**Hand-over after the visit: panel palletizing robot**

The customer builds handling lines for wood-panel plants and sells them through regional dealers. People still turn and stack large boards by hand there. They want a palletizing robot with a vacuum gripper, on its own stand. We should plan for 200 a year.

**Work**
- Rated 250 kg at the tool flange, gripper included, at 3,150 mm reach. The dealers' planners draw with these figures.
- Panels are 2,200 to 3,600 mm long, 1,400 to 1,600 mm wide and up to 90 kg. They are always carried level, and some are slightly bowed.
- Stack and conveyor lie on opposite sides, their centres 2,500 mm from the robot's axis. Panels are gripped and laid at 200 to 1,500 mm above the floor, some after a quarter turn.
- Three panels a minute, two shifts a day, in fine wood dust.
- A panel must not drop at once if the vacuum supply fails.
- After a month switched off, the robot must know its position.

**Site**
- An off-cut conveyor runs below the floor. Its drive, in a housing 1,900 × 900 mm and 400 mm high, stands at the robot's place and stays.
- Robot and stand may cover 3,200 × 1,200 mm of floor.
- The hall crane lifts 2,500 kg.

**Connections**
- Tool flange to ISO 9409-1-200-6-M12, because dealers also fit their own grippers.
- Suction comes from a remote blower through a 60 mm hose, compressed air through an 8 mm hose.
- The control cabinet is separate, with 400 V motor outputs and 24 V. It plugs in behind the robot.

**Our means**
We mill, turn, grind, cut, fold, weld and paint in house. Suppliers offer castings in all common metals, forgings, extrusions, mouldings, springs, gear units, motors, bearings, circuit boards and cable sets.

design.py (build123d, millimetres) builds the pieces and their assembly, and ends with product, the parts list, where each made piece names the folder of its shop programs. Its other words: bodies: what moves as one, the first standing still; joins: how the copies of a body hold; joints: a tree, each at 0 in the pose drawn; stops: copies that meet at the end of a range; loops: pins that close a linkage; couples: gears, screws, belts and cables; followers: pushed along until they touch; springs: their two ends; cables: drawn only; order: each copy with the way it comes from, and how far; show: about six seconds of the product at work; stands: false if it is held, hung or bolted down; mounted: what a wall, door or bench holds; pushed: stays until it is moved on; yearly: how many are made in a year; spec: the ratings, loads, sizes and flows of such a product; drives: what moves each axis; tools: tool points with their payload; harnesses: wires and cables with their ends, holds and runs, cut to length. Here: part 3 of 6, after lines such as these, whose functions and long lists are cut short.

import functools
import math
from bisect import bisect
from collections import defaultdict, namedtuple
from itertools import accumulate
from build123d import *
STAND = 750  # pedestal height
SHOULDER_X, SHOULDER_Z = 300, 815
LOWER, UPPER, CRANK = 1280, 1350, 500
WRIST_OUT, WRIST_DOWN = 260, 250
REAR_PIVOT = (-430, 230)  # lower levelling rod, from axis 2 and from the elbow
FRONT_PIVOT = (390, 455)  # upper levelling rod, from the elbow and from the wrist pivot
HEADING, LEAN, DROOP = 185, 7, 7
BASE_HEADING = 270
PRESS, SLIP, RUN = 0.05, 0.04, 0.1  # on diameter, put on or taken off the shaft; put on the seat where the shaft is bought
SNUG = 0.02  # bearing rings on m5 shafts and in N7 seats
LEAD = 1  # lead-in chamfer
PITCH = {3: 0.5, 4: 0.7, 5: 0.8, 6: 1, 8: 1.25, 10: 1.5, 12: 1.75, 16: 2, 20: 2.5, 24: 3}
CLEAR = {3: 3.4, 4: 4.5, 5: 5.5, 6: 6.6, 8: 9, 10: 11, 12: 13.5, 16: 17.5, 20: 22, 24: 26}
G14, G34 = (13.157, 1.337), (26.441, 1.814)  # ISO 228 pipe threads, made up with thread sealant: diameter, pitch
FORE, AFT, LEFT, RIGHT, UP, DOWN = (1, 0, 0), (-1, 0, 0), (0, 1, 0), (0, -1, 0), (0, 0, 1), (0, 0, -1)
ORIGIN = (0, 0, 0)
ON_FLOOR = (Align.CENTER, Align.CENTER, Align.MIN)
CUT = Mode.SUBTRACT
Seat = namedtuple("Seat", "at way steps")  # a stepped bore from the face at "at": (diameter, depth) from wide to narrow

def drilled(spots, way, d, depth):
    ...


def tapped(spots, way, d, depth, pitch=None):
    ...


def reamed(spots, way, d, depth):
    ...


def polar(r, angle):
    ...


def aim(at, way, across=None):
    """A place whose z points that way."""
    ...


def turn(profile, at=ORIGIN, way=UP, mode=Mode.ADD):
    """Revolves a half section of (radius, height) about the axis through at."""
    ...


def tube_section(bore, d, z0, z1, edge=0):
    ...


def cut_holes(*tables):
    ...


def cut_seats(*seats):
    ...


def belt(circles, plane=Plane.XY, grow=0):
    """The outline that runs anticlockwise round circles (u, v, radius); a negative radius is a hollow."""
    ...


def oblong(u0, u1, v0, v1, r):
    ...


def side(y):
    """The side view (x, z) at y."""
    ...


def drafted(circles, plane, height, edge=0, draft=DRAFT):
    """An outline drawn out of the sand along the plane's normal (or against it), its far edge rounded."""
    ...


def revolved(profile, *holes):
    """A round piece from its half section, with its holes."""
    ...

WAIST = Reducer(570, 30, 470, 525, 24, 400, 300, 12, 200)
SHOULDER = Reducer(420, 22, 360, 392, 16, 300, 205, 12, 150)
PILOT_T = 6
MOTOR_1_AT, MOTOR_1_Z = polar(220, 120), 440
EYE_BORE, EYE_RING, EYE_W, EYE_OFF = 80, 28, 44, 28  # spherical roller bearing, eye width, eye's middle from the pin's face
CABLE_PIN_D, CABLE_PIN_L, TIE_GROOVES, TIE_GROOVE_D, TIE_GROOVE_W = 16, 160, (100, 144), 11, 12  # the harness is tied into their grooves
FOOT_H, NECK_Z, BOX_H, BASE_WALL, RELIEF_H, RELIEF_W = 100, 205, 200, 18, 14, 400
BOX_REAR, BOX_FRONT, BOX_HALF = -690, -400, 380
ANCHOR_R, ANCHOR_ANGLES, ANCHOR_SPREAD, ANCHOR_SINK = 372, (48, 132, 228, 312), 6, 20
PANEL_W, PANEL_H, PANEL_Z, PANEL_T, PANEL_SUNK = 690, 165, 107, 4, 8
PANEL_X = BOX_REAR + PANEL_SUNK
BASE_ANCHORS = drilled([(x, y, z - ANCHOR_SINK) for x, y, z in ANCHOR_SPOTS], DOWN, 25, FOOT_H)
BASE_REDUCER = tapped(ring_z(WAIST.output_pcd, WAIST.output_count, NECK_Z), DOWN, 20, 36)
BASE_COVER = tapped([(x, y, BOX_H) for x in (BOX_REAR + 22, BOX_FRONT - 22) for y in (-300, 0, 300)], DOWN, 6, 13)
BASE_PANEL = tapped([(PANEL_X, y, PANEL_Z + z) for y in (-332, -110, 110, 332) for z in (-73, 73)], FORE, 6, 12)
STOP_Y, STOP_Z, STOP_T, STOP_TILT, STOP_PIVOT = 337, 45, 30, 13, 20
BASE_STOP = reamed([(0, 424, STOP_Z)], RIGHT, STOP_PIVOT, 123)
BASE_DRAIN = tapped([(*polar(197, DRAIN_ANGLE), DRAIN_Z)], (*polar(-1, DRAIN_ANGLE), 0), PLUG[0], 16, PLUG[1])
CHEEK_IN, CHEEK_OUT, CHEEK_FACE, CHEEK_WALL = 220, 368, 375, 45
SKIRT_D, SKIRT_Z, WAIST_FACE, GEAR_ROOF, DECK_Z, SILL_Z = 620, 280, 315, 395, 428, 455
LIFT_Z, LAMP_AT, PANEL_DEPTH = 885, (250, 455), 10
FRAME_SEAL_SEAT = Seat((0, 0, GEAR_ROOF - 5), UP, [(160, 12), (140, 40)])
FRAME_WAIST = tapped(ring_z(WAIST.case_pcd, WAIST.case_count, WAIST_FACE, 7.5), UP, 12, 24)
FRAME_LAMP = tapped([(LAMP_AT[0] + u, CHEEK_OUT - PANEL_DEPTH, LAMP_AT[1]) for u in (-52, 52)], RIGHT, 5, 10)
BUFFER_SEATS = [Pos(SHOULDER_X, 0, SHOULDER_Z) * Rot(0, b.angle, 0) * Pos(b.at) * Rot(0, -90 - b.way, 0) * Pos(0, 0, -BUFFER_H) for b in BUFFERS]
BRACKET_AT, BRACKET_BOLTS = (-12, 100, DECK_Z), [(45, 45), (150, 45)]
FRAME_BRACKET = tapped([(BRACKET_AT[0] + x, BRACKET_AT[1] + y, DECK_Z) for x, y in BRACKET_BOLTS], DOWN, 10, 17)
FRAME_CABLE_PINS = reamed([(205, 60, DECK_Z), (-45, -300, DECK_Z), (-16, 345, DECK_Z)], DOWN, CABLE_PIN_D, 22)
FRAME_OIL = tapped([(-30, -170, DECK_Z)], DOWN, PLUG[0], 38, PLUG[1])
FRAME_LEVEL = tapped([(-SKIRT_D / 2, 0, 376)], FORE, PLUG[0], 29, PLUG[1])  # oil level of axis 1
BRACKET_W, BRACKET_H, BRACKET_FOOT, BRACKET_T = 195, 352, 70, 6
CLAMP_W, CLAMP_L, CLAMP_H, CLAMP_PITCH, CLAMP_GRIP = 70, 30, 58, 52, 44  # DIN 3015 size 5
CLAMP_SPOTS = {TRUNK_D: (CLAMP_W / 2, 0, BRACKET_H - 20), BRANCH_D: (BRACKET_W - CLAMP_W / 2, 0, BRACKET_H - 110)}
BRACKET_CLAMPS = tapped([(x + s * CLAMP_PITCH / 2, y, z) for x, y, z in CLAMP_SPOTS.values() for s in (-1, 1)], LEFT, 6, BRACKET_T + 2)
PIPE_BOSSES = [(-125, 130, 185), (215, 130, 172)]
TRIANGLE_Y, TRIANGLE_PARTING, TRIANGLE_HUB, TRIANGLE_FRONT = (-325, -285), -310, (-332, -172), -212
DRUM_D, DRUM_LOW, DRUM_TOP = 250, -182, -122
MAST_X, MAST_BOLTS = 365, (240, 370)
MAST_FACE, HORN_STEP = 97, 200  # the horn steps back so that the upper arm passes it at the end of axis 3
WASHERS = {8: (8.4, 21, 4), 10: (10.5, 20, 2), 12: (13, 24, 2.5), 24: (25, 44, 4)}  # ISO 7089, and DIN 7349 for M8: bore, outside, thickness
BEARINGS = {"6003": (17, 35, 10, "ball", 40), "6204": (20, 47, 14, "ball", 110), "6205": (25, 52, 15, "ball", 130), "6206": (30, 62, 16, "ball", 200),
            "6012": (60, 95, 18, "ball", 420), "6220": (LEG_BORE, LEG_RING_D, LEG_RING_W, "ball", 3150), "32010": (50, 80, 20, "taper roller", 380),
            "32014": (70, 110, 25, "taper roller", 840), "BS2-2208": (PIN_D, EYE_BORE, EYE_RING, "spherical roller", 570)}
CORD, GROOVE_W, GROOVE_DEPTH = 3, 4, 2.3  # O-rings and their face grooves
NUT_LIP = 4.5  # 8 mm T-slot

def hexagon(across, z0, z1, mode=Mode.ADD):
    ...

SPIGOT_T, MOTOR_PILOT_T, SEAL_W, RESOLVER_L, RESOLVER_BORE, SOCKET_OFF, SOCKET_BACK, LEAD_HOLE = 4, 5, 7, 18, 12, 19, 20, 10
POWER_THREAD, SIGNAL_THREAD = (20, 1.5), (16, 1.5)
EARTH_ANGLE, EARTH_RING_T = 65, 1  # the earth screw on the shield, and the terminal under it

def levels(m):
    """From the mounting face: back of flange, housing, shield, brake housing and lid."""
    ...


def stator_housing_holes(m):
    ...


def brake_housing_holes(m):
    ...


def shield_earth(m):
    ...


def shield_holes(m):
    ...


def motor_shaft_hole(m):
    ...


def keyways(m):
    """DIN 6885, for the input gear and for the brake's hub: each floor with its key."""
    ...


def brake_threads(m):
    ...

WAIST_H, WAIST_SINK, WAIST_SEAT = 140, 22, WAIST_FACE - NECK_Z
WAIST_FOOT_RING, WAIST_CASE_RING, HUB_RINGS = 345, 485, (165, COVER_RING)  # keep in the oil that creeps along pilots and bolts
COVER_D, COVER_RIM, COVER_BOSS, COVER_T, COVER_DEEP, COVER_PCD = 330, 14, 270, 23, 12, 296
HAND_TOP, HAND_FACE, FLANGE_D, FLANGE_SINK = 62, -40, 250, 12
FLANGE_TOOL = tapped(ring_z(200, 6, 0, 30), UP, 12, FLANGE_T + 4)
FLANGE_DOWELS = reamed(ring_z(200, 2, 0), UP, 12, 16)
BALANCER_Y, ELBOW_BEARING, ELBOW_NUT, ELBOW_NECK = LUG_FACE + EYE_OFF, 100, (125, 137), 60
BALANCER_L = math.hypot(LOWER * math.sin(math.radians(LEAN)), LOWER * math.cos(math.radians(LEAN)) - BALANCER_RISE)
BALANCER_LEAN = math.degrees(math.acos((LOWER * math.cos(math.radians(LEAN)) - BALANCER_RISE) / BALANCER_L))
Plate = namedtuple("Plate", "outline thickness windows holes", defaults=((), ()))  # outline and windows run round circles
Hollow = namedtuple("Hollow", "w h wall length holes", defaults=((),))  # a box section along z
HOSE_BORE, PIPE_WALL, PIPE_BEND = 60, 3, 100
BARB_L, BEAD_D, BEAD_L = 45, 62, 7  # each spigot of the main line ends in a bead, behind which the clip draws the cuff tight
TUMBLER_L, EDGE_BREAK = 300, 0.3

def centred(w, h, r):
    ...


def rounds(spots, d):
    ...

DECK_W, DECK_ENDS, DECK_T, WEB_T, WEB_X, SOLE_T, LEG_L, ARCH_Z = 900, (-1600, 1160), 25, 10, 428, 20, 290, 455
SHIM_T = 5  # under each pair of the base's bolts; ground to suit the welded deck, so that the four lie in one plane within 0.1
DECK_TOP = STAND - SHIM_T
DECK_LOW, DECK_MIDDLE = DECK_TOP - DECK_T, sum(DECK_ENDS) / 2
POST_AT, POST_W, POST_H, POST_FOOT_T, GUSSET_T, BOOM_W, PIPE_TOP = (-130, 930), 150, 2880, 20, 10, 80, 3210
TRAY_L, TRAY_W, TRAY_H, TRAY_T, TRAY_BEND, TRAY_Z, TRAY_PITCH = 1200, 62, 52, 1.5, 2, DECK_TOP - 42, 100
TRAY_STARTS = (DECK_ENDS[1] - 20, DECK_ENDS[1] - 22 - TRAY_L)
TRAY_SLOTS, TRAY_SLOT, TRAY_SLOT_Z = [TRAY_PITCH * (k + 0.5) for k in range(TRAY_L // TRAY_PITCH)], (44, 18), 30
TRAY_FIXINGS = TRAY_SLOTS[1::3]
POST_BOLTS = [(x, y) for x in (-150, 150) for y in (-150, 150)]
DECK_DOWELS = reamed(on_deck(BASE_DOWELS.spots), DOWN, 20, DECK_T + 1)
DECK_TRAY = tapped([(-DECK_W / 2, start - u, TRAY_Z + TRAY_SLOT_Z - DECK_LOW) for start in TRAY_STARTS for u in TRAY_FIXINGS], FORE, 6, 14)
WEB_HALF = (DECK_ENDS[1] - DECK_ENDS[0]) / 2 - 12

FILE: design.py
POST_FOOT = Plate(centred(380, 380, 12), POST_FOOT_T, (), [drilled([(x, y, POST_FOOT_T) for x, y in POST_BOLTS + [(0, 0)]], DOWN, CLEAR[16], POST_FOOT_T + 1)])
POST = Hollow(POST_W, POST_W, 5, POST_H)
POST_CAP = Plate(centred(POST_W + 20, POST_W + 20, 6), GUSSET_T)
GUSSET = Plate([(2, 2, 2), (100, 2, 2), (100, 20, 2), (12, 458, 2), (2, 458, 2)], GUSSET_T)
GUSSET_ANGLES = (0, 90, 180)  # none toward the base: the power plug has 140 mm between its socket and the post
# The pipe leaves the post above the gussets, for the blower's hose. Its upper mouth hangs 230 above the highest sweep of the upper arm's tail.
PIPE_Y, PIPE_IN_Z, PIPE_OUT_Z = (POST_W + HOSE_BORE) / 2, 600, 2940
PIPE_IN, PIPE_OUT = ((x, PIPE_Y + y) for x, y in (polar(220, 45), polar(790, -60)))
POST_PIPE = [(*PIPE_IN, PIPE_IN_Z), (0, PIPE_Y, PIPE_IN_Z), (0, PIPE_Y, PIPE_TOP), (*PIPE_OUT, PIPE_TOP), (*PIPE_OUT, PIPE_OUT_Z)]
BOOM_ROOT, BOOM_RISE = (20, -POST_W / 2, 2830), 18  # it rises from the post's face to the pipe's last leg
BOOM_SKEW = math.degrees(math.atan2(PIPE_OUT[0] - BOOM_ROOT[0], BOOM_ROOT[1] - PIPE_OUT[1]))
BOOM_PLACE = Pos(BOOM_ROOT) * Rot(0, 0, BOOM_SKEW) * Rot(90 - BOOM_RISE, 0, 0)
BOOM = Hollow(BOOM_W, BOOM_W, 4, (math.dist(BOOM_ROOT[:2], PIPE_OUT) - HOSE_BORE / 2) / math.cos(math.radians(BOOM_RISE)))
BOOM_CUTS = [Plane(BOOM_PLACE.inverse() * aim(BOOM_ROOT, RIGHT)), Plane(Pos(0, 0, BOOM.length) * Rot(180 + BOOM_RISE, 0, 0))]
# Two spring retractors on an arm beside the post carry the hose in saddles, and keep its slack in a loop between them
REEL_ARM_Z, REEL_ARM_T, REEL_XS, REEL_D, REEL_W, REEL_DROP, REEL_ROPE = 2850, 12, (170, 460), 140, 70, 190, 2000
SADDLE_DROP, SADDLE_L, SADDLE_EYE = 320, 80, 62
REEL_STUDS = tapped([(x, 0, 0) for x in REEL_XS], UP, 10, REEL_ARM_T + 3)
REEL_ARM = Plate(oblong(POST_W / 2, REEL_XS[1] + 30, -30, 30, 2), REEL_ARM_T, (), [REEL_STUDS])


def make_boom():
    with BuildPart() as boom:
        with BuildSketch(Plane.XY.offset(-BOOM_W)):
            Rectangle(BOOM.w, BOOM.h)
            Rectangle(BOOM.w - 2 * BOOM.wall, BOOM.h - 2 * BOOM.wall, mode=CUT)
        extrude(amount=BOOM.length + 2 * BOOM_W)
        for mitre in BOOM_CUTS:
            split(bisect_by=mitre)
    return boom.part


def make_retractor():
    with BuildPart() as reel:  # from its swivelling stud to the rope's nozzle
        turn([(0, -REEL_ARM_T), (5, -REEL_ARM_T, 0.6), (5, 0), (9, 0), (9, REEL_DROP, 2), (0, REEL_DROP)])
        hexagon(19, 0, 8)
        turn(tube_section(0, REEL_D, -REEL_W / 2, REEL_W / 2, 8), (0, 0, REEL_DROP / 2), FORE)
    return reel.part


def make_hose_saddle():
    r, half = HOSE_BORE / 2 + HOSE_WALL, SADDLE_L / 2
    with BuildPart() as saddle:  # both halves as one
        throat = [(r + 9, -half), (r + 3, -half / 2), (r, -5), (r, 5), (r + 3, half / 2), (r + 9, half)]
        turn(throat + [(u + 4, v) for u, v in throat[::-1]], way=LEFT)
        extrude(belt([(0, r + 14, 12), (0, SADDLE_EYE, 12)], Plane.YZ.offset(-4)), 8, dir=FORE)
        cut_holes(drilled([(4, 0, SADDLE_EYE)], AFT, 10, 9))
    return saddle.part


def make_cable_tray():
    with BuildPart() as tray:
        with BuildSketch(Plane.YZ):
            with Locations((TRAY_W / 2, TRAY_H)):
                RectangleRounded(TRAY_W, 2 * TRAY_H, TRAY_BEND + TRAY_T)
                RectangleRounded(TRAY_W - 2 * TRAY_T, 2 * (TRAY_H - TRAY_T), TRAY_BEND, mode=CUT)
                Rectangle(2 * TRAY_W, 2 * TRAY_H, align=(Align.CENTER, Align.MIN), mode=CUT)
        extrude(amount=TRAY_L)
        with BuildSketch(Plane.XZ):
            with Locations(*[(u, TRAY_SLOT_Z) for u in TRAY_SLOTS]):
                SlotOverall(*TRAY_SLOT)
        extrude(amount=-TRAY_T, mode=CUT)
        slots = [edge for wall in tray.faces().filter_by(Axis.Y) for slot in wall.inner_wires() for edge in slot.edges()]
        chamfer([*slots, *tray.edges().filter_by(Axis.X).group_by(Axis.Z)[-1]], EDGE_BREAK)
        cut_holes(drilled([(u, TRAY_W, TRAY_SLOT_Z) for u in TRAY_FIXINGS], RIGHT, 7, 2 * TRAY_T))
    return tray.part


# ---------------------------------------------------------------- connector panel with board, battery and brake buttons
# The panel is drawn as seen from behind the robot, its outer face at z = PANEL_T.
BUTTON_THREAD, POWER_AT, BOARD_AT, BATTERY_AT = (16, 1), (150, 0), (-160, 0), (-278, 0)
BOARD_W, BOARD_H, BOARD_T, BOARD_HOLE, STANDOFF_L = 160, 100, 1.6, 3.2, 12
BOARD_PLUGS = {"J1": (40, -36), "J2": (8, -36), "J3": (-24, -36), "J4": (-56, -36), "J5": (62, 18), "BT1": (-68, 26)}  # pin 1
BOARD_HOLES = [(x, y) for x in (-75, 0, 75) for y in (-45, 45)]
POWER_BOLTS = [(x, y) for x in (-51.5, 51.5) for y in (-16, 16)]  # size 16 B heavy-duty housing
GUARD_T, GUARD_H = 1.5, 11.5  # a collar round each button stands 5 above it
PANEL_BUTTONS = tapped([(x, y, PANEL_T) for x in (240, 285) for y in (22, -22)] + [(-12, -42, PANEL_T)], DOWN, BUTTON_THREAD[0], PANEL_T + 3, BUTTON_THREAD[1])  # the fifth, for the other hand, enables the four
PANEL_SIGNAL, PANEL_BUS = (tapped([(x, 0, PANEL_T)], DOWN, d, PANEL_T + 3, pitch) for x, (d, pitch) in ((-40, POWER_THREAD), (15, SIGNAL_THREAD)))
PANEL_AIR = tapped([(65, 0, PANEL_T)], DOWN, G14[0], PANEL_T + 3, G14[1])
PANEL_POWER = tapped([(POWER_AT[0] + x, y, PANEL_T) for x, y in POWER_BOLTS], DOWN, 4, PANEL_T + 2)
PANEL_BOARD = tapped([(BOARD_AT[0] + x, y, 0) for x, y in BOARD_HOLES], UP, 3, PANEL_T + 2)
PANEL_BATTERY = tapped([(BATTERY_AT[0], y, 0) for y in (-42, 42)], UP, 4, PANEL_T + 2)
PANEL_EARTH = tapped([(x, y, 0) for x, y in ((95, -48), (45, -48), (140, 48), (95, 48), (45, 48))], UP, 4, PANEL_T + 2)  # on bare metal: for the socket, and for each motor
PANEL = Plate(centred(PANEL_W, PANEL_H, 6), PANEL_T, rounds([(-y, z - PANEL_Z) for _, y, z in BASE_PANEL.spots], 7) + [oblong(POWER_AT[0] - 43, POWER_AT[0] + 43, -18, 18, 3)],
              [PANEL_BUTTONS, PANEL_SIGNAL, PANEL_BUS, PANEL_AIR, PANEL_POWER, PANEL_BOARD, PANEL_BATTERY, PANEL_EARTH])
BOX_COVER = Plate(oblong(BOX_REAR + 11, BOX_FRONT - 11, -BOX_HALF - 8, BOX_HALF + 8, 20), 3, rounds(BASE_COVER.spots, 7))
POWER_HIGH = 28


def make_power_socket():
    with BuildPart() as socket:
        extrude(belt(centred(113, 43, 4)), 4, dir=UP)
        extrude(belt(centred(93, 43, 5)), POWER_HIGH, dir=UP)
        extrude(belt(centred(82, 33, 3)), 14, dir=DOWN)
        extrude(belt(centred(86, 36, 3), Plane.XY.offset(POWER_HIGH)), 12, dir=DOWN, mode=CUT)
        cut_holes(drilled([(x, y, 4) for x, y in POWER_BOLTS], DOWN, CLEAR[4], 5))
    return socket.part


def make_button():
    return revolved([(0, -28), (7, -28), (7, -10), (8, -10), (8, 0), (10, 0), (10, 3, 1), (6, 3), (6, 5, 0.5), (0, 5)])


def make_button_guard():
    return revolved([(8.1, 0), (13.5, 0), (13.5, GUARD_H, 0.5), (11.5, GUARD_H, 0.5), (11.5, GUARD_T), (8.1, GUARD_T)])


def make_air_bulkhead():
    with BuildPart() as fitting:
        turn([(3, -20), (5.6, -20), (5.6, -8), (G14[0] / 2, -8), (G14[0] / 2, 0), (7, 0), (7, 20), (3, 20)])
        hexagon(17, 0, 6)
        Cylinder(3, 20, mode=CUT)
    return fitting.part


def make_standoff():
    with BuildPart() as standoff:
        hexagon(5.5, 0, STANDOFF_L)
        turn(tube_section(0, 3, -4, 0))
        turn(tube_section(0, 3, STANDOFF_L - 7, STANDOFF_L), mode=CUT)
    return standoff.part


def make_measurement_board():
    with BuildPart() as board:
        Box(BOARD_W, BOARD_H, BOARD_T, align=ON_FLOOR)
        with Locations(*BOARD_HOLES):
            Cylinder(BOARD_HOLE / 2, 4 * BOARD_T, mode=CUT)
    return board.part


def make_battery():
    with BuildPart() as battery:
        extrude(belt(centred(38, 70, 4)), 36, dir=UP)
        extrude(belt(centred(16, 96, 4)), 4, dir=UP)
        cut_holes(drilled([(0, y, 4) for _, y, _ in PANEL_BATTERY.spots], DOWN, CLEAR[4], 5))
    return battery.part


def make_lamp_body():
    with BuildPart() as lamp:
        extrude(belt([(-36, 0, 26), (36, 0, 26)]), 12, dir=UP)
        cut_holes(drilled([(x - LAMP_AT[0], 0, 12) for x, _, _ in FRAME_LAMP.spots], DOWN, CLEAR[5], 13))
    return lamp.part


def make_lamp_lens():
    with BuildPart() as lens:
        add(drafted(centred(80, 38, 12), Plane.XY.offset(12), 24, 8, 6))
    return lens.part


# ---------------------------------------------------------------- vacuum pipe on the upper arm, mast and swivel
ARM_PIPE_Y, ARM_PIPE_SLOPE, ARM_PIPE_L, ARM_PIPE_FRONT, TAB_T, TAB_W = 205, 9, 840, (650, 205), 10, 44
ARM_PIPE_PLACE = Pos(ARM_PIPE_FRONT[0], ARM_PIPE_Y, ARM_PIPE_FRONT[1]) * Rot(0, ARM_PIPE_SLOPE, 0)
ARM_PIPE = [(-36, 0, 144), ORIGIN, (-ARM_PIPE_L, 0, 0), (-ARM_PIPE_L - 28, 0, 105)]
TAB_SPOTS = [(ARM_PIPE_PLACE.inverse() * Pos(x, ARM_PIPE_Y, z)).position for x, _, z in PIPE_BOSSES]
TABS = [Plate([(0, 0, TAB_W / 2), (TAB_W / 2 - 1, -spot.Z - HOSE_BORE / 2 - 1, 1), (1 - TAB_W / 2, -spot.Z - HOSE_BORE / 2 - 1, 1)], TAB_T, rounds([(0, 0)], CLEAR[10])) for spot in TAB_SPOTS]
PIPE_RINGS, PIPE_RING_T, PIPE_RING_BEAD = (-145, -715), 0.8, [(0, -11), (0, -8), (4, -3), (4, 3), (0, 8), (0, 11)]
SPACER_L = ARM_PIPE_Y - TAB_T / 2 - PIPE_BOSSES[0][1]
MAST_LOW, SWIVEL_Z, SWIVEL_D, SWIVEL_H, SWIVEL_FLAT, SWIVEL_BOLTS = 210, 885, 190, 185, 90, (35, 110)
MAST = Hollow(80, 50, 5, SWIVEL_Z + 140 - MAST_LOW, [  # each screw passes one wall and bears on the other
    drilled([(0, s * y, z - MAST_LOW) for z in heights], (0, -s, 0), d, 6) for s, heights in ((1, MAST_BOLTS), (-1, [SWIVEL_Z + v for v in SWIVEL_BOLTS])) for y, d in ((25, 22), (-20, CLEAR[10]))])
SWIVEL_LOW, SWIVEL_TOP = 21, 57  # the pair of bearings
BORE_CLIP_T, SHAFT_CLIP_T, CLIP_PLAY = 3, 2, 0.15
BORE_GROOVE, SHAFT_GROOVE = (98.5, SWIVEL_LOW - BORE_CLIP_T - CLIP_PLAY, BORE_CLIP_T + CLIP_PLAY), (57, SWIVEL_TOP, SHAFT_CLIP_T + CLIP_PLAY)  # DIN 472 and DIN 471: diameter, start, width
SWIVEL = [(50, 0, 1), (SWIVEL_D / 2, 0, 2), (SWIVEL_D / 2, SWIVEL_H, 2), (BEAD_D / 2, SWIVEL_H), (BEAD_D / 2, SWIVEL_H + BARB_L, 2), (25, SWIVEL_H + BARB_L, 0.5), (25, 90), (43, 90), (43, SWIVEL_TOP),
          ((95 - SNUG) / 2, SWIVEL_TOP), ((95 - SNUG) / 2, 10, 1), (50, 10)]
SWIVEL_MAST = tapped([(0, -SWIVEL_FLAT, z) for z in SWIVEL_BOLTS], LEFT, 10, 21)
SWIVEL_ROTOR = [(25, -BARB_L - 10, 0.5), (BEAD_D / 2, -BARB_L - 10, 2), (BEAD_D / 2, -10), (35, -10, 0.5), (35, SWIVEL_LOW, 0.5),
                ((60 + SNUG) / 2, SWIVEL_LOW), ((60 + SNUG) / 2, SWIVEL_TOP + 8, 1), (25, SWIVEL_TOP + 8, 0.5)]
NECK_L = 33
BODY_NECK, ROTOR_NECK = SWIVEL_H + BARB_L - BEAD_L - NECK_L, BEAD_L - BARB_L - 10  # where the cuffs' seats start, behind the beads
OUTLET_Z, OUTLET_T = 305, 8  # where the gripper's cable and air hose plug in
OUTLET_SOCKET, OUTLET_AIR = tapped([(150, 17, OUTLET_T)], DOWN, SIGNAL_THREAD[0], OUTLET_T + 3, SIGNAL_THREAD[1]), tapped([(165, -17, OUTLET_T)], DOWN, G14[0], OUTLET_T + 3, G14[1])
OUTLET = Plate(oblong(0, 185, -36, 36, 2), OUTLET_T, (), [OUTLET_SOCKET, OUTLET_AIR])


def make_pipe_spacer():
    return revolved(tube_section(12, 28, 0, SPACER_L))


def make_pipe_ring():
    with BuildPart() as ring:
        inside = [(HOSE_BORE / 2 + rise, z) for rise, z in PIPE_RING_BEAD]
        turn(inside + [(r + PIPE_RING_T, z) for r, z in inside[::-1]])
        split(bisect_by=side(3), keep=Keep.BOTTOM)
        with Locations(*[(s * (HOSE_BORE / 2 + 12), 4, 0) for s in (-1, 1)]):
            Box(20, 2, 18)
        turn([(0, -10), (3, -10), (3, 5), (5, 5), (5, 11), (0, 11)], (HOSE_BORE / 2 + 14, 0, 0), LEFT)
        cut_holes(drilled([(-HOSE_BORE / 2 - 14, 5, 0)], RIGHT, 6, 3))
    return ring.part


def make_swivel_body():
    with BuildPart() as swivel:
        turn(SWIVEL)
        turn(tube_section(0, BORE_GROOVE[0], BORE_GROOVE[1], SWIVEL_LOW), mode=CUT)
        turn(tube_section(HOSE_BORE, BEAD_D + 2, BODY_NECK, BODY_NECK + NECK_L), mode=CUT)
        with Locations((0, -SWIVEL_FLAT - 10, 0)):
            Box(SWIVEL_D, 20, SWIVEL_H, align=ON_FLOOR, mode=CUT)
        cut_holes(SWIVEL_MAST)
    return swivel.part


def make_swivel_rotor():
    with BuildPart() as rotor:
        turn(SWIVEL_ROTOR)
        turn(tube_section(SHAFT_GROOVE[0], 62, SWIVEL_TOP, SWIVEL_TOP + SHAFT_GROOVE[2]), mode=CUT)
        turn(tube_section(HOSE_BORE, BEAD_D + 2, ROTOR_NECK, ROTOR_NECK + NECK_L), mode=CUT)
    return rotor.part


# ---------------------------------------------------------------- gripper, below the middle of the tool flange
CUP_PITCH, CUPS, BEAM_PITCH, BEAMS, CUP_D = 184, 7, 585, 6, 170
BEAM_YS = [(k - (BEAMS - 1) / 2) * BEAM_PITCH for k in range(BEAMS)]
ADAPTER_T, SPINE_W, SPINE_X, SPINE_L, SLOT_PITCH, END_T = 30, 80, 150, 3080, 40, 12
SPINE_Z = -ADAPTER_T - SPINE_W / 2
BEAM_TOP, BEAM_L, BEAM_W, BEAM_H, HANGER_X, VALVE_X, GAUGE_X, FLOAT = -260, 1270, 60, 40, 275, 420, -570, 30
SENSE_X = 335  # each beam's vacuum switch, on the cups' side of its valve
TANK_W, TANK_H, TANK_Z, TANK_END_T, BRANCH_X, BRANCH_BORE = 200, 80, -155, 20, 20, 32
INLET_AT, INLET_W, INLET_H, INLET_LOW, LID_T = (-330, -150), 120, 260, -200, 4
ADAPTER_BOLTS = drilled([(s * SPINE_X + u, y, ADAPTER_T) for s in (-1, 1) for u in (-20, 20) for y in (-155, 155)], DOWN, CLEAR[8], ADAPTER_T + 1)

ADAPTER = Plate(centred(400, 360, 20), ADAPTER_T, (), [ADAPTER_BOLTS, drilled([(x, y, ADAPTER_T) for x, y, _ in FLANGE_TOOL.spots], DOWN, CLEAR[12], ADAPTER_T + 1),
                                                      reamed([(x, y, ADAPTER_T) for x, y, _ in FLANGE_DOWELS.spots], DOWN, 12, 16)])
SPINE_CORES = [(u, v) for u in (-20, 20) for v in (-20, 20)]
SPINE_ENDS = [tapped([(u, v, z) for u, v in SPINE_CORES], way, 8, 22) for z, way in ((0, UP), (SPINE_L, DOWN))]
T_SLOT = [(-4.05, 0), (-4.05, NUT_LIP), (-10, NUT_LIP), (-10, 6.5), (-4.5, 12.2), (4.5, 12.2), (10, 6.5), (10, NUT_LIP), (4.05, NUT_LIP), (4.05, 0)]  # 40 series, slot 8
SPINE_SIDE = [(-SPINE_W / 2, 2 - SPINE_W / 2), (2 - SPINE_W / 2, -SPINE_W / 2)] + [(s * SLOT_PITCH / 2 + u, v - SPINE_W / 2) for s in (-1, 1) for u, v in T_SLOT]
SPINE_HOLLOW = [(-14, -14), (-14, -24), (-7, -31), (-7, -36), (7, -36), (7, -31), (14, -24)]
TANK_L = SPINE_L - 2 * TANK_END_T
SWITCH_AT, BLOW_AT, MODULE_AT = (-50, 480), (SPINE_X - SLOT_PITCH / 2, -540), (-SPINE_X - 20, 580)
BLOW_L, BLOW_W, BLOW_H, BLOW_EAR, BLOW_TOP, FITTING_L = 140, 30, 26, 10, 106, 12  # the blow-off valve's sub-base, with an outlet for each beam
BLOW_BOLTS = drilled([(0, s * (BLOW_L / 2 - 10), BLOW_EAR) for s in (-1, 1)], DOWN, CLEAR[8], BLOW_EAR + 1)
BLOW_INLET, BLOW_OUTLETS = (-BLOW_W / 2 - FITTING_L, 0, BLOW_H / 2), [(BLOW_W / 2 + FITTING_L, 15 * (k - (BEAMS - 1) / 2), BLOW_H / 2) for k in range(BEAMS)]
# The manifold is drawn along z with its y up; it lies with its z toward -y.
PORT_D, PORT_H = 22, 10
PORT_THREAD = tapped([(0, 0, PORT_H)], DOWN, G14[0], PORT_H + 3, G14[1])
TANK_PORTS = drilled([(SWITCH_AT[0], TANK_H / 2, TANK_L / 2 - SWITCH_AT[1])], RIGHT, PORT_D + 0.25, 6)
TANK = Hollow(TANK_W, TANK_H, 4, TANK_L, [drilled([(BRANCH_X, TANK_H / 2, TANK_L / 2 - y) for y in BEAM_YS], RIGHT, BRANCH_BORE + 0.25, 6), drilled([(-TANK_W / 2, 0, TANK_L / 2 - INLET_AT[1])], FORE, 50, 6), TANK_PORTS])
TANK_BOLTS = tapped([(x, 0, TANK_END_T) for x in (-80, 80)], DOWN, 8, 12)
INLET = Hollow(INLET_W, INLET_W, 4, INLET_H, [drilled([(INLET_W / 2, 0, TANK_Z - INLET_LOW)], AFT, 50, 6)])
INLET_FLOOR = Plate(centred(INLET_W, INLET_W, 2), LID_T)
INLET_LID = Plate(centred(INLET_W, INLET_W, 2), LID_T, rounds([(0, 0)], 52))
DUCT_L = -INLET_AT[0] - (INLET_W + TANK_W) / 2
END_RIGHT = [(98, -196, 4), (242, -112, 4), (242, -34, 4)]
END_PLATE = Plate(END_RIGHT + [(-u, v, r) for u, v, r in END_RIGHT[::-1]], END_T, (),
                  [drilled([(s * SPINE_X + u, SPINE_Z + v, END_T) for s in (-1, 1) for u, v in SPINE_CORES] + [(x, TANK_Z, END_T) for x, _, _ in TANK_BOLTS.spots], DOWN, CLEAR[8], END_T + 1)])
# A beam is drawn along z with its y up.
BEAM_CUPS = tapped([(0, -BEAM_H / 2, BEAM_L / 2 + (k - (CUPS - 1) / 2) * CUP_PITCH) for k in range(CUPS)], LEFT, G14[0], 12, G14[1])
BEAM_GAUGE = tapped([(0, BEAM_H / 2, BEAM_L / 2 + x) for x in (GAUGE_X, SENSE_X)], RIGHT, G14[0], 12, G14[1])
BEAM_VALVE = tapped([(0, BEAM_H / 2, BEAM_L / 2 + VALVE_X)], RIGHT, G34[0], 13, G34[1])
BOSS_SPIGOT_D, BOSS_SPIGOT_L = 20, 11
BEAM_BOSSES = drilled([(0, BEAM_H / 2, BEAM_L / 2 + s * HANGER_X) for s in (-1, 1)], RIGHT, BOSS_SPIGOT_D, BOSS_SPIGOT_L + 1)
BEAM_HOLES = [BEAM_CUPS, BEAM_GAUGE, BEAM_VALVE, BEAM_BOSSES]
BEAM_OUTLINE = [(s * BEAM_W / 2, t * BEAM_H / 2) for s, t in ((1, -1), (1, 1), (-1, 1), (-1, -1))]
BEAM_HALF = [(10, -11), (15, -16), (26, -16), (26, 16), (21, 16), (17, 11)]  # 9 thick where it is tapped
BEAM_HOLLOW = BEAM_HALF + [(-u, v) for u, v in BEAM_HALF[::-1]]
BEAM_CAP = Plate(centred(BEAM_W, BEAM_H, 1), LID_T)
# Hangers are drawn from the top of the beam
FOOT_BOSS_D, FOOT_BOSS_H, HANGER_STEP, SLEEVE_ROOF, SLEEVE_TOP, SLEEVE_D = 35, 20, 125, 200, 230, 30
HANGER_PLAY, HANGER_STEM = 1, 13  # loose in the sleeve by 1 and 1.5, for the spread of the two guides
FOOT_BOSS = [(0, -BOSS_SPIGOT_L), ((BOSS_SPIGOT_D - RUN) / 2, -BOSS_SPIGOT_L, LEAD), ((BOSS_SPIGOT_D - RUN) / 2, 0), (FOOT_BOSS_D / 2, 0, 0.3), (FOOT_BOSS_D / 2, FOOT_BOSS_H), (0, FOOT_BOSS_H)]
FOOT_BOSS_THREAD = tapped([(0, 0, FOOT_BOSS_H)], DOWN, 12, FOOT_BOSS_H - 1)  # blind, so that the beam stays tight
HANGER = [(0, 3), (6, 3, 1), (6, FOOT_BOSS_H), (10 - HANGER_PLAY / 2, FOOT_BOSS_H, 0.5), (10 - HANGER_PLAY / 2, HANGER_STEP, 0.5), (HANGER_STEM / 2, HANGER_STEP), (HANGER_STEM / 2, SLEEVE_TOP), (6, SLEEVE_TOP), (6, SLEEVE_TOP + 20, 1), (0, SLEEVE_TOP + 20)]
HANGER_THREADS = [{"male": True, "d": 12, "pitch": PITCH[12], "from": [0, 0, a], "to": [0, 0, b]} for a, b in ((HANGER[0][1], FOOT_BOSS_H - 3), (SLEEVE_TOP + 20, SLEEVE_TOP + 3))]
RELIEF_D, RELIEF_L = 9.4, 4  # DIN 76 thread reliefs
HANGER_RELIEFS = (FOOT_BOSS_H - RELIEF_L, SLEEVE_TOP)
HANGER_SLEEVE = [(0, FOOT_BOSS_H + FLOAT), (14.5, FOOT_BOSS_H + FLOAT, 1), (14.5, 153), ((SLEEVE_D + PRESS) / 2, 155), ((SLEEVE_D + PRESS) / 2, SLEEVE_TOP - 5), (17, SLEEVE_TOP - 5), (17, SLEEVE_TOP, 0.5), (0, SLEEVE_TOP)]
HANGER_SPRING, HANGER_FREE = (2, 19, 12), 86
BLOCK_H, BLOCK_T, BLOCK_NOSE, BLOCK_W = 70, 15, 42, 80
BLOCK_BACK = HANGER_X - SPINE_X - SPINE_W / 2
BLOCK_HALF = [(-BLOCK_BACK, -BLOCK_W / 2), (BLOCK_T - BLOCK_BACK, -BLOCK_W / 2), (BLOCK_T - BLOCK_BACK, -15), (BLOCK_T + 5 - BLOCK_BACK, -10), (-28, -10), (-14, -BLOCK_NOSE / 2), (11, -BLOCK_NOSE / 2), (BLOCK_NOSE / 2, -11)]
BLOCK_OUTLINE = BLOCK_HALF + [(u, -v) for u, v in BLOCK_HALF[::-1]]
BLOCK_SEAT = Seat((0, 0, BLOCK_H), DOWN, [(SLEEVE_D, BLOCK_H + 1)])
BLOCK_BOLTS = drilled([(-BLOCK_BACK, s * 30, BLOCK_H / 2 + s * SLOT_PITCH / 2) for s in (-1, 1)], FORE, CLEAR[8], BLOCK_T + 1)
MODULE_L, MODULE_H, MODULE_PORTS = 200, 30, [(x, y) for y in (-40, -10, 20, 50) for x in (-14, 14)]
VALVE_H, VALVE_BLOW, BUS_PORT = 125, (0, 44, 70), (0, -66)


def four_ways(points):
    """A side of a square section, repeated round it."""
    return [(c * u - s * v, s * u + c * v) for c, s in ((1, 0), (0, 1), (-1, 0), (0, -1)) for u, v in points]


def make_spine():
    with BuildPart() as spine:
        with BuildSketch():
            Polygon(*four_ways(SPINE_SIDE), align=None)
            Polygon(*four_ways(SPINE_HOLLOW), align=None, mode=CUT)
            with Locations(*SPINE_CORES):
                Circle(SPINE_ENDS[0].drill / 2, mode=CUT)
        extrude(amount=SPINE_L)
        cut_holes(*SPINE_ENDS)
    return spine.part


def make_manifold_end():
    with BuildPart() as end:
        Box(TANK_W, TANK_H, TANK_END_T, align=ON_FLOOR)
        cut_holes(TANK_BOLTS)
    return end.part


def make_stub(d=BRANCH_BORE, length=BARB_L):
    return revolved(tube_section(d - 2 * PIPE_WALL, d, 0, length))


def make_port_boss():
    return revolved(tube_section(0, PORT_D, 0, PORT_H), PORT_THREAD)


def make_cross_beam():
    with BuildPart() as beam:
        with BuildSketch():
            Polygon(*BEAM_OUTLINE, align=None)
            Polygon(*BEAM_HOLLOW, align=None, mode=CUT)
        extrude(amount=BEAM_L)
        cut_holes(*BEAM_HOLES)
    return beam.part


def make_foot_boss():
    return revolved(FOOT_BOSS, FOOT_BOSS_THREAD)


def make_hanger():
    with BuildPart() as rod:
        turn(HANGER)
        for z in HANGER_RELIEFS:
            turn(tube_section(RELIEF_D, 13, z, z + RELIEF_L), mode=CUT)
    return rod.part


def make_hanger_sleeve():
    with BuildPart() as sleeve:
        turn(HANGER_SLEEVE)
        turn([(0, 0), (10, 0), (10, SLEEVE_ROOF - 1), (9.875, SLEEVE_ROOF - 1), (9.875, SLEEVE_ROOF), (7.25, SLEEVE_ROOF + 1.58), (7.25, SLEEVE_TOP), (0, SLEEVE_TOP)], mode=CUT)
    return sleeve.part


def make_guide_block():
    with BuildPart() as block:
        with BuildSketch():
            Polygon(*BLOCK_OUTLINE, align=None)
        extrude(amount=BLOCK_H)
        cut_seats(BLOCK_SEAT)
        cut_holes(BLOCK_BOLTS)
    return block.part


def make_cup_plate():
    with BuildPart() as plate:
        turn([(4, 7), (G14[0] / 2, 7, 0.6), (G14[0] / 2, 0), (11, 0), (11, -8), (32, -8), (36, -13), (CUP_D / 2 - 12, -16), (CUP_D / 2 - 12, -22), (4, -22)])
        hexagon(27, -8, 0)
        Cylinder(4, 30, mode=CUT)
    return plate.part


def make_cup_lip():
    r = CUP_D / 2
    return revolved([(r - 12, -16), (r - 17, -15.6), (r - 17, -13), (r - 8, -14), (r - 3, -18), (r - 1, -23), (r - 3, -28), (r - 15, -34), (r, -46), (r, -48), (r - 6, -48), (r - 22, -34), (r - 9, -26), (r - 20, -25), (r - 20, -22), (r - 12, -22)])


def make_vacuum_valve():
    with BuildPart() as valve:
        turn([(0, -9), (G34[0] / 2, -9, 0.8), (G34[0] / 2, 0), (19, 0), (19, 16), (30, 22), (30, 72), (20, 80), (BRANCH_BORE / 2, 80), (BRANCH_BORE / 2, VALVE_H, 1), (0, VALVE_H)])
        turn([(0, -42), (24, -42, 5), (24, 34), (36, 34), (36, 46, 3), (18, 46), (18, 84, 2), (6, 84), (6, 94), (0, 94)], (0, 0, 47), AFT)  # diaphragm and coil
        turn(tube_section(0, 14, 20, VALVE_BLOW[1] + 8), (0, 0, 47), LEFT)  # push-in elbow in the blow-off port
        turn([(3, 0), (6, 0), (6, 23), (0, 23), (0, FITTING_L), (3, FITTING_L)], VALVE_BLOW, DOWN)
        Cylinder(10, 2 * VALVE_H, mode=CUT)
    return valve.part


def make_check_valve():
    with BuildPart() as valve:  # in the inlet stub; its two flaps stand open while the blower draws
        turn(tube_section(48, HOSE_BORE - 2 * (PIPE_WALL + RUN), 0, 34, 0.5))
        Box(50, 6, 28, align=ON_FLOOR)
    return valve.part


def make_gauge():
    with BuildPart() as gauge:
        turn([(0, -8), (G14[0] / 2, -8, 0.6), (G14[0] / 2, 0), (6, 0), (6, 20), (0, 20)])
        hexagon(17, 0, 9)
        turn([(0, -14), (31.5, -14, 3), (31.5, 10), (33, 10), (33, 16, 1), (29, 16), (29, 14), (0, 14)], (0, 0, 46), AFT)
    return gauge.part


def make_vacuum_switch():
    with BuildPart() as switch:
        turn([(0, -7), (G14[0] / 2, -7, 0.6), (G14[0] / 2, 0), (9, 0), (9, 10), (15, 10), (15, 58, 2), (6, 58), (6, 70), (0, 70)])
        hexagon(22, 0, 10)
    return switch.part


def make_blow_valve():
    with BuildPart() as valve:
        extrude(belt(centred(BLOW_W, BLOW_L, 4)), BLOW_EAR, dir=UP)
        Box(BLOW_W, BLOW_L - 42, BLOW_H, align=ON_FLOOR)
        turn([(0, BLOW_H), (14, BLOW_H), (14, 60), (18, 60), (18, BLOW_TOP - 12, 2), (6, BLOW_TOP - 12), (6, BLOW_TOP), (0, BLOW_TOP)])
        turn(tube_section(8, 14, 0, FITTING_L), BLOW_INLET, FORE)
        for outlet in BLOW_OUTLETS:
            turn(tube_section(6, 12, 0, FITTING_L), outlet, AFT)
        cut_holes(BLOW_BOLTS)
    return valve.part


MOUNT_H, MOUNT_T, MOUNT_SADDLE, BUS_MOUNTS = 13, 4, 20, (-290, 290)
HOSE_WALL, CUFF_L = 4, 38
BAND_W, BANDS = 28, [((60, 45), 52), ((385, -5), -60)]  # on each branch hose: place and slope


def make_tie_mount():
    with BuildPart() as mount:
        extrude(belt(oblong(-9, MOUNT_SADDLE + 11, -9, 9, 3)), MOUNT_T, dir=UP)
        with Locations((MOUNT_SADDLE, 0, MOUNT_H / 2)):
            Box(20, 14, MOUNT_H)
            Box(9, 20, 4, mode=CUT)
        cut_holes(drilled([ORIGIN], UP, CLEAR[8], MOUNT_T))
    return mount.part


def make_hose_cuff(bore=HOSE_BORE):
    """As moulded; it stretches over a spigot's bead."""
    return revolved(tube_section(bore, bore + 2 * HOSE_WALL + 2, -CUFF_L, 0, 1))


def make_hose_band():
    d = BRANCH_BORE + 2 * HOSE_WALL
    return revolved(tube_section(d - 1, d + 5, -BAND_W / 2, BAND_W / 2, 0.8))


def make_hose_clip(bore=HOSE_BORE):
    r = bore / 2 + HOSE_WALL + 1
    with BuildPart() as clip:  # DIN 3017
        turn(tube_section(2 * r, 2 * r + 1.6, -CUFF_L / 2 - 6, -CUFF_L / 2 + 6))
        turn([(0, -10), (5.5, -10), (5.5, 10), (3.5, 10), (3.5, 17), (0, 17)], (r + 5.7, 0, -CUFF_L / 2), LEFT)
    return clip.part


def make_valve_module():
    with BuildPart() as module:
        extrude(belt(centred(58, MODULE_L, 8)), 10, dir=UP)
        extrude(belt(centred(58, MODULE_L - 44, 6)), MODULE_H, dir=UP)
        with Locations(*MODULE_PORTS, BUS_PORT):
            Cylinder(6, MODULE_H + 8, align=ON_FLOOR)
        cut_holes(drilled([(0, s * (MODULE_L / 2 - 11), 10) for s in (-1, 1)], DOWN, CLEAR[8], 11))
    return module.part


# ---------------------------------------------------------------- where each link stands
AT_FLOOR = Location()
AT_BASE = Pos(0, 0, STAND) * Rot(0, 0, BASE_HEADING)
AT_FRAME = Pos(0, 0, STAND) * Rot(0, 0, HEADING)
AT_SHOULDER = AT_FRAME * Pos(SHOULDER_X, 0, SHOULDER_Z)
AT_LOWER, AT_CRANK = AT_SHOULDER * Rot(0, LEAN, 0), AT_SHOULDER * Rot(0, DROOP, 0)
AT_ROD = AT_CRANK * Pos(-CRANK, 0, 0) * Rot(0, LEAN - DROOP, 0)
AT_ELBOW = AT_LOWER * Pos(0, 0, LOWER) * Rot(0, -LEAN, 0)
AT_UPPER = AT_ELBOW * Rot(0, DROOP, 0)
AT_WRIST = AT_UPPER * Pos(UPPER, 0, 0) * Rot(0, -DROOP, 0)
AT_TOOL = AT_WRIST * Pos(WRIST_OUT, 0, -WRIST_DOWN) * Rot(0, 0, -HEADING)
AT_LOWER_LINK = AT_SHOULDER * Pos(REAR_PIVOT[0], -CHEEK_FACE - EYE_OFF, REAR_PIVOT[1]) * Rot(0, LEAN, 0)
AT_UPPER_LINK = AT_ELBOW * Pos(FRONT_PIVOT[0], TRIANGLE_FRONT + EYE_OFF, FRONT_PIVOT[1]) * Rot(0, 90 + DROOP, 0)
AT_BARREL = AT_ELBOW * Pos(0, BALANCER_Y, 0) * Rot(0, BALANCER_LEAN, 0)
AT_PISTON_EYE = AT_BARREL * Pos(0, 0, -BALANCER_L)
AT_SWIVEL = AT_WRIST * Pos(MAST_X, MAST.h - MAST_FACE + SWIVEL_FLAT, SWIVEL_Z)
AT_OUTLET = AT_WRIST * aim((MAST_X + 30, MAST.h - MAST_FACE, OUTLET_Z), FORE, LEFT)
AT_PANEL = AT_BASE * aim((PANEL_X, 0, PANEL_Z), AFT, RIGHT)
AT_POST = Pos(*POST_AT, DECK_TOP)
AT_STOP = AT_BASE * Pos(0, STOP_Y, STOP_Z)
AT_BRACKET = AT_FRAME * Pos(BRACKET_AT)
AT_HAND = AT_WRIST * Pos(WRIST_OUT, 0, DRUM_LOW)
AT_CHEEK = {axis: AT_SHOULDER * aim((0, s * CHEEK_FACE, 0), (0, s, 0), DOWN) for axis, s in ((2, 1), (3, -1))}
AT_MOTOR = {1: AT_FRAME * aim((*MOTOR_1_AT, MOTOR_1_Z), UP, LEFT), 4: AT_HAND * Pos(0, 0, HAND_TOP), **{axis: at * Pos(0, 0, SHOULDER.flange_t + COVER_T) for axis, at in AT_CHEEK.items()}}

# ---------------------------------------------------------------- copies, joins and order of assembly
PLACES, BODIES, JOINS, ORDER, SCREWS = defaultdict(list), defaultdict(list), [], [], set()


def point(at, spot=ORIGIN):
    return [round(v, 3) for v in (at * Pos(spot)).position]


def heading(at, way):
    return [round(v, 6) for v in (at * Pos(way)).position - at.position]


def put(piece, link, *places):
    """Places copies of a piece on a body, and gives their names."""
    names = [f"{piece}-{len(PLACES[piece]) + k + 1}" for k in range(len(places))]
    PLACES[piece] += places
    BODIES[link] += names
    return names


def join(how, names, to):
    JOINS.extend([name, to[0], how] for name in names)
    return names


def fit(steps, names, at=None, way=UP, travel=100):
    """The next step: these copies come in from that way."""
    steps.append({"put": names, "from": heading(at, way), "travel": travel} if steps else {"put": names})
    return names


def bench(name, steps):
    """What was built aside, as one thing to fit."""
    ORDER.append({"group": name, "steps": steps})
    return ["@" + name]


def mouths(at, holes, back=0):
    """Places that look out of the holes, back from their mouths."""
    return [at * aim(spot, -Vector(holes.way)) * Pos(0, 0, back) for spot in holes.spots]


def screw(steps, link, at, holes, grip, length, sunk=0):
    """Threadlocked cap screws through grip into tapped holes; sunk: how deep their heads lie.
    Class 12.9 at full torque in iron and steel; on or in aluminium class 8.8, M8 at 18 Nm, M10 at 35 and M12 at 50."""
    SCREWS.add((holes.size, length))
    return fit(steps, put(f"Screw M{holes.size}x{length}", link, *mouths(at, holes, grip)), at, -Vector(holes.way), length + sunk + 5)


def screw_on_washer(steps, link, at, holes, grip, length, sunk=0):
    """The same where aluminium carries a load under the head."""
    fit(steps, put(f"Washer M{holes.size}", link, *mouths(at, holes, grip)), at, -Vector(holes.way), length + sunk + 5)
    screw(steps, link, at, holes, grip + WASHERS[holes.size][2], length, sunk)


def screw_from_aside(link, at, holes, grip, length, aside):
    """The same where the way in is short: each screw comes in sideways first."""
    SCREWS.add((holes.size, length))
    for name, spot in zip(put(f"Screw M{holes.size}x{length}", link, *mouths(at, holes, grip)), holes.spots):
        ORDER.append({"put": [name], "path": [heading(at, Vector(holes.way) * -(length + 8)), heading(at, aside(*spot))]})


def dowel(steps, link, at, holes, length, sunk, into):
    return fit(steps, join("press", put(f"Dowel {holes.size}x{length}", link, *mouths(at, holes, -sunk)), into), at, -Vector(holes.way), sunk + 10)


def dowel_pair(steps, link, at, holes, length, into):
    """A round dowel, and a diamond pin with its lands square to the line between the two; both are pressed in half-way."""
    first, second = holes.spots
    dowel(steps, link, at, holes._replace(spots=[first]), length, length / 2, into)
    place = at * aim(second, -Vector(holes.way), Vector(second) - Vector(first)) * Pos(0, 0, -length / 2)
    fit(steps, join("press", put(f"Diamond pin {holes.size}x{length}", link, place), into), at, -Vector(holes.way), length / 2 + 10)


def cable_pins(steps, link, at, holes, into, sunk=0):
    """They stand in holes, sunk so deep, or are driven in flush and reach into a hollow arm."""
    places = [place if sunk else place * Rot(180, 0, 0) for place in mouths(at, holes, -sunk)]
    fit(steps, join("press", put("Cable pin", link, *places), into), at, -Vector(holes.way), (sunk or CABLE_PIN_L) + 10)


def taper_plug(steps, link, at, holes, proud=-1):
    fit(steps, put(f"Taper plug M{holes.size}", link, *mouths(at, holes, proud)), at, -Vector(holes.way), 20)


def bearing(steps, code, at, inside, outside, housing, way=UP, travel=80):
    """Presses a bearing into its housing, and gives the inner ring."""
    inner = put(f"Bearing {code} inner", inside, at)
    fit(steps, inner + join("press", put(f"Bearing {code} outer", outside, at), housing), at, way, travel)
    return inner


def build_motor(axis, m, link, gear):
    at, rotor, (a, b, c, d, _) = AT_MOTOR[axis], f"rotor {axis}", levels(m)
    on_shaft, steps = [], []
    shaft = fit(on_shaft, put(f"{m.name} motor shaft", rotor, at))
    fit(on_shaft, join("press", put(f"{m.name} rotor", rotor, at * Pos(0, 0, a)), shaft), at, UP, 230)
    flange = fit(steps, put(f"{m.name} motor flange", link, at))
    join("press", bearing(steps, m.front, at * Pos(0, 0, a + SPIGOT_T - BEARINGS[m.front][2]), rotor, link, flange), shaft)
    fit(steps, bench(f"rotor {axis}", on_shaft), at)
    fit(steps, join("press", put(f"{m.name} shaft seal", link, at * Pos(0, 0, SEAL_W - MOTOR_PILOT_T) * Rot(180, 0, 0)), flange), at, DOWN)
    housing = fit(steps, put(f"{m.name} stator housing", link, at * Pos(0, 0, a)), at, UP, 260)
    screw(steps, link, at * Pos(0, 0, a), stator_housing_holes(m)[0], a - m.tie - 1, 5 * m.tie)
    fit(steps, join("glue", put(f"{m.name} stator", link, at * Pos(0, 0, a)), housing), at, UP, 260)  # epoxy, which still holds when the aluminium is hot
    shield = put(f"{m.name} motor shield", link, at * Pos(0, 0, b))
    rear, ((gear_key, _), (brake_key, _)) = at * Pos(0, 0, b - SPIGOT_T), keyways(m)
    fit(steps, join("press", put(f"Bearing {m.rear} inner", rotor, rear), shaft) + put(f"Bearing {m.rear} outer", link, rear), at, UP, 110)
    fit(steps, put(f"{m.name} wave washer", link, rear * Pos(0, 0, BEARINGS[m.rear][2])), at, UP, 110)
    fit(steps, shield, at, UP, 110)
    screw(steps, link, at * Pos(0, 0, b), shield_earth(m), EARTH_RING_T, 8)
    fit(steps, join("press", put(f"{m.name} brake key", rotor, at * brake_key.location), shaft), at, FORE, 100)
    fit(steps, put(f"{m.name} brake", link, at * Pos(0, 0, c)) + join("press", put(f"{m.name} brake disc", rotor, at * Pos(0, 0, c)), shaft), at)
    screw(steps, link, at * Pos(0, 0, b), shield_holes(m)[2], m.brake[1], m.brake[1] + 13)
    behind = at * Pos(0, 0, c + m.brake[1])
    fit(steps, put("Resolver stator", link, behind) + join("glue", put("Resolver rotor", rotor, behind), shaft), at)
    screw(steps, link, at * Pos(0, 0, c), brake_threads(m), 3, 8)
    fit(steps, put(f"{m.name} brake housing", link, at * Pos(0, 0, c)), at)
    for piece, holes in zip(("M23 socket", "M12 socket"), brake_housing_holes(m)[2:]):
        fit(steps, put(piece, link, *mouths(at * Pos(0, 0, c), holes)), at, FORE, 30)
    fit(steps, put(f"{m.name} motor lid", link, at * Pos(0, 0, d)), at)
    screw(steps, link, at * Pos(0, 0, a), stator_housing_holes(m)[1], sum(m.stack[2:]), round(sum(m.stack[2:]) + 13, -1))
    fit(steps, put(f"O-ring {m.pilot + 10}", link, at * Pos(0, 0, GROOVE_DEPTH - CORD / 2)), at, DOWN)
    fit(steps, join("press", put(f"{m.name} key", rotor, at * gear_key.location), shaft), at, FORE, 30)
    fit(steps, put(gear, rotor, at), at, DOWN)
    screw(steps, rotor, at, motor_shaft_hole(m), m.gear_l - m.shaft[1], round(m.gear_l - m.shaft[1] + 10, -1))
    return bench(f"motor {axis}", steps)


def build_pedestal():
    steps = []
    deck = fit(steps, put("Deck", "stand", Pos(0, 0, DECK_LOW)))
    ends = [DECK_MIDDLE + s * u for u in (WEB_HALF - LEG_L + 25, WEB_HALF - 25) for s in (-1, 1)]
    across = put("Pedestal rib", "stand", *[aim((0, y + WEB_T / 2, 0), RIGHT, FORE) for y in (-850, -380, 0, 380)]) + put("Leg plate", "stand", *[aim((0, y + WEB_T / 2, 0), RIGHT, FORE) for y in ends])
    fit(steps, join("weld", across, deck), AT_FLOOR, DOWN)  # MAG fillets throughout
    for x, way in ((WEB_X, FORE), (-WEB_X - WEB_T, AFT)):
        join("weld", across, fit(steps, join("weld", put("Pedestal web", "stand", aim((x, DECK_MIDDLE, 0), FORE, LEFT)), deck), AT_FLOOR, way))
    soles = fit(steps, put("Sole plate", "stand", *[Pos(0, DECK_MIDDLE + s * (WEB_HALF - LEG_L / 2), 0) for s in (-1, 1)]), AT_FLOOR, DOWN)
    for web in ("Pedestal web-1", "Pedestal web-2"):
        join("weld", soles, [web])
    ORDER.append({"put": bench("pedestal", steps)})
    at_deck = Pos(0, 0, DECK_LOW)
    fit(ORDER, put("Cable tray", "stand", *[aim((-DECK_W / 2 - TRAY_W, y, TRAY_Z), UP, RIGHT) for y in TRAY_STARTS]), AT_FLOOR, AFT)
    screw(ORDER, "stand", at_deck, DECK_TRAY, TRAY_T, 12)
    dowel(ORDER, "stand", at_deck, DECK_DOWELS, 45, 20, deck)
    fit(ORDER, put("Base shim", "stand", *[AT_BASE * Rot(0, 0, angle) * Pos(0, 0, -SHIM_T) for angle in ANCHOR_ANGLES]), AT_FLOOR)
    fit(ORDER, put("Base", "stand", AT_BASE), AT_FLOOR)
    fit(ORDER, put("Washer M24", "stand", *mouths(AT_BASE, BASE_ANCHORS)), AT_FLOOR)
    fit(ORDER, put("Bolt M24x120", "stand", *mouths(AT_BASE, BASE_ANCHORS, WASHERS[24][2])), AT_FLOOR, UP, 150)
    taper_plug(ORDER, "stand", AT_BASE, BASE_DRAIN)


def build_waist():
    fit(ORDER, join("press", put("Cable tube", "stand", AT_BASE * Pos(0, 0, NECK_Z - PILOT_T - 1)), ["Base-1"]), AT_FLOOR)
    on_neck = AT_BASE * Pos(0, 0, NECK_Z)
    fit(ORDER, put(f"O-ring {WAIST_FOOT_RING}", "stand", on_neck * Pos(0, 0, GROOVE_DEPTH - CORD / 2)), AT_FLOOR, UP, 300)
    fit(ORDER, put("Waist carrier", "stand", on_neck) + put("Waist case", "frame", AT_FRAME * Pos(0, 0, NECK_Z)) + put("Centre gear", "centre gear", on_neck), AT_FLOOR, UP, 300)
    screw(ORDER, "stand", AT_BASE, BASE_REDUCER, WAIST_H - WAIST_SINK, 150)
    fit(ORDER, put(f"O-ring {WAIST_CASE_RING}", "frame", AT_FRAME * Pos(0, 0, WAIST_FACE + CORD / 2 - GROOVE_DEPTH)), AT_FLOOR, UP, 200)
    steps = []
    frame = fit(steps, put("Frame", "frame", AT_FRAME))
    fit(steps, join("press", put("Seal 130x160", "frame", AT_FRAME * Pos(FRAME_SEAL_SEAT.at) * aim((0, 0, FRAME_SEAL_SEAT.steps[0][1]), DOWN)), frame), AT_FLOOR, DOWN, 150)  # its lip toward the oil
    cable_pins(steps, "frame", AT_FRAME, FRAME_CABLE_PINS, frame, 20)
    for seat in BUFFER_SEATS:
        fit(steps, put("Buffer", "frame", AT_FRAME * seat), AT_FRAME * seat, UP, 30)
    taper_plug(steps, "frame", AT_FRAME, FRAME_LEVEL)
    fit(ORDER, bench("frame", steps), AT_FLOOR, UP, 250)
    screw_from_aside("frame", AT_FRAME, FRAME_WAIST, WAIST.flange_t, 50, lambda x, y, z: (x, y, 0))
    fit(ORDER, put("Oil plug", "frame", *mouths(AT_FRAME, FRAME_OIL)), AT_FLOOR, UP, 30)
    fit(ORDER, put("Stop pin", "stop pin", AT_STOP * Rot(0, STOP_TILT, 0) * side(STOP_T / 2).location), AT_STOP * Rot(0, STOP_TILT / 2, 0), UP, 120)
    dowel(ORDER, "stand", AT_BASE, BASE_STOP, 120, 120, ["Base-1"])
    lamp = AT_FRAME * aim((LAMP_AT[0], CHEEK_OUT - PANEL_DEPTH, LAMP_AT[1]), LEFT, FORE)
    fit(ORDER, put("Lamp body", "frame", lamp) + put("Lamp lens", "frame", lamp), lamp)
    screw(ORDER, "frame", AT_FRAME, FRAME_LAMP, 12, 20)
    fit(ORDER, put("Cable bracket", "frame", AT_BRACKET), AT_FLOOR)
    screw(ORDER, "frame", AT_FRAME, FRAME_BRACKET, BRACKET_T, 20)
    fit(ORDER, [put(f"Cable clamp {bore}", "frame", AT_BRACKET * aim(spot, RIGHT, FORE))[0] for bore, spot in CLAMP_SPOTS.items()], AT_FRAME, RIGHT, 30)
    screw(ORDER, "frame", AT_BRACKET, BRACKET_CLAMPS, CLAMP_GRIP, 50, CLAMP_H - CLAMP_GRIP)
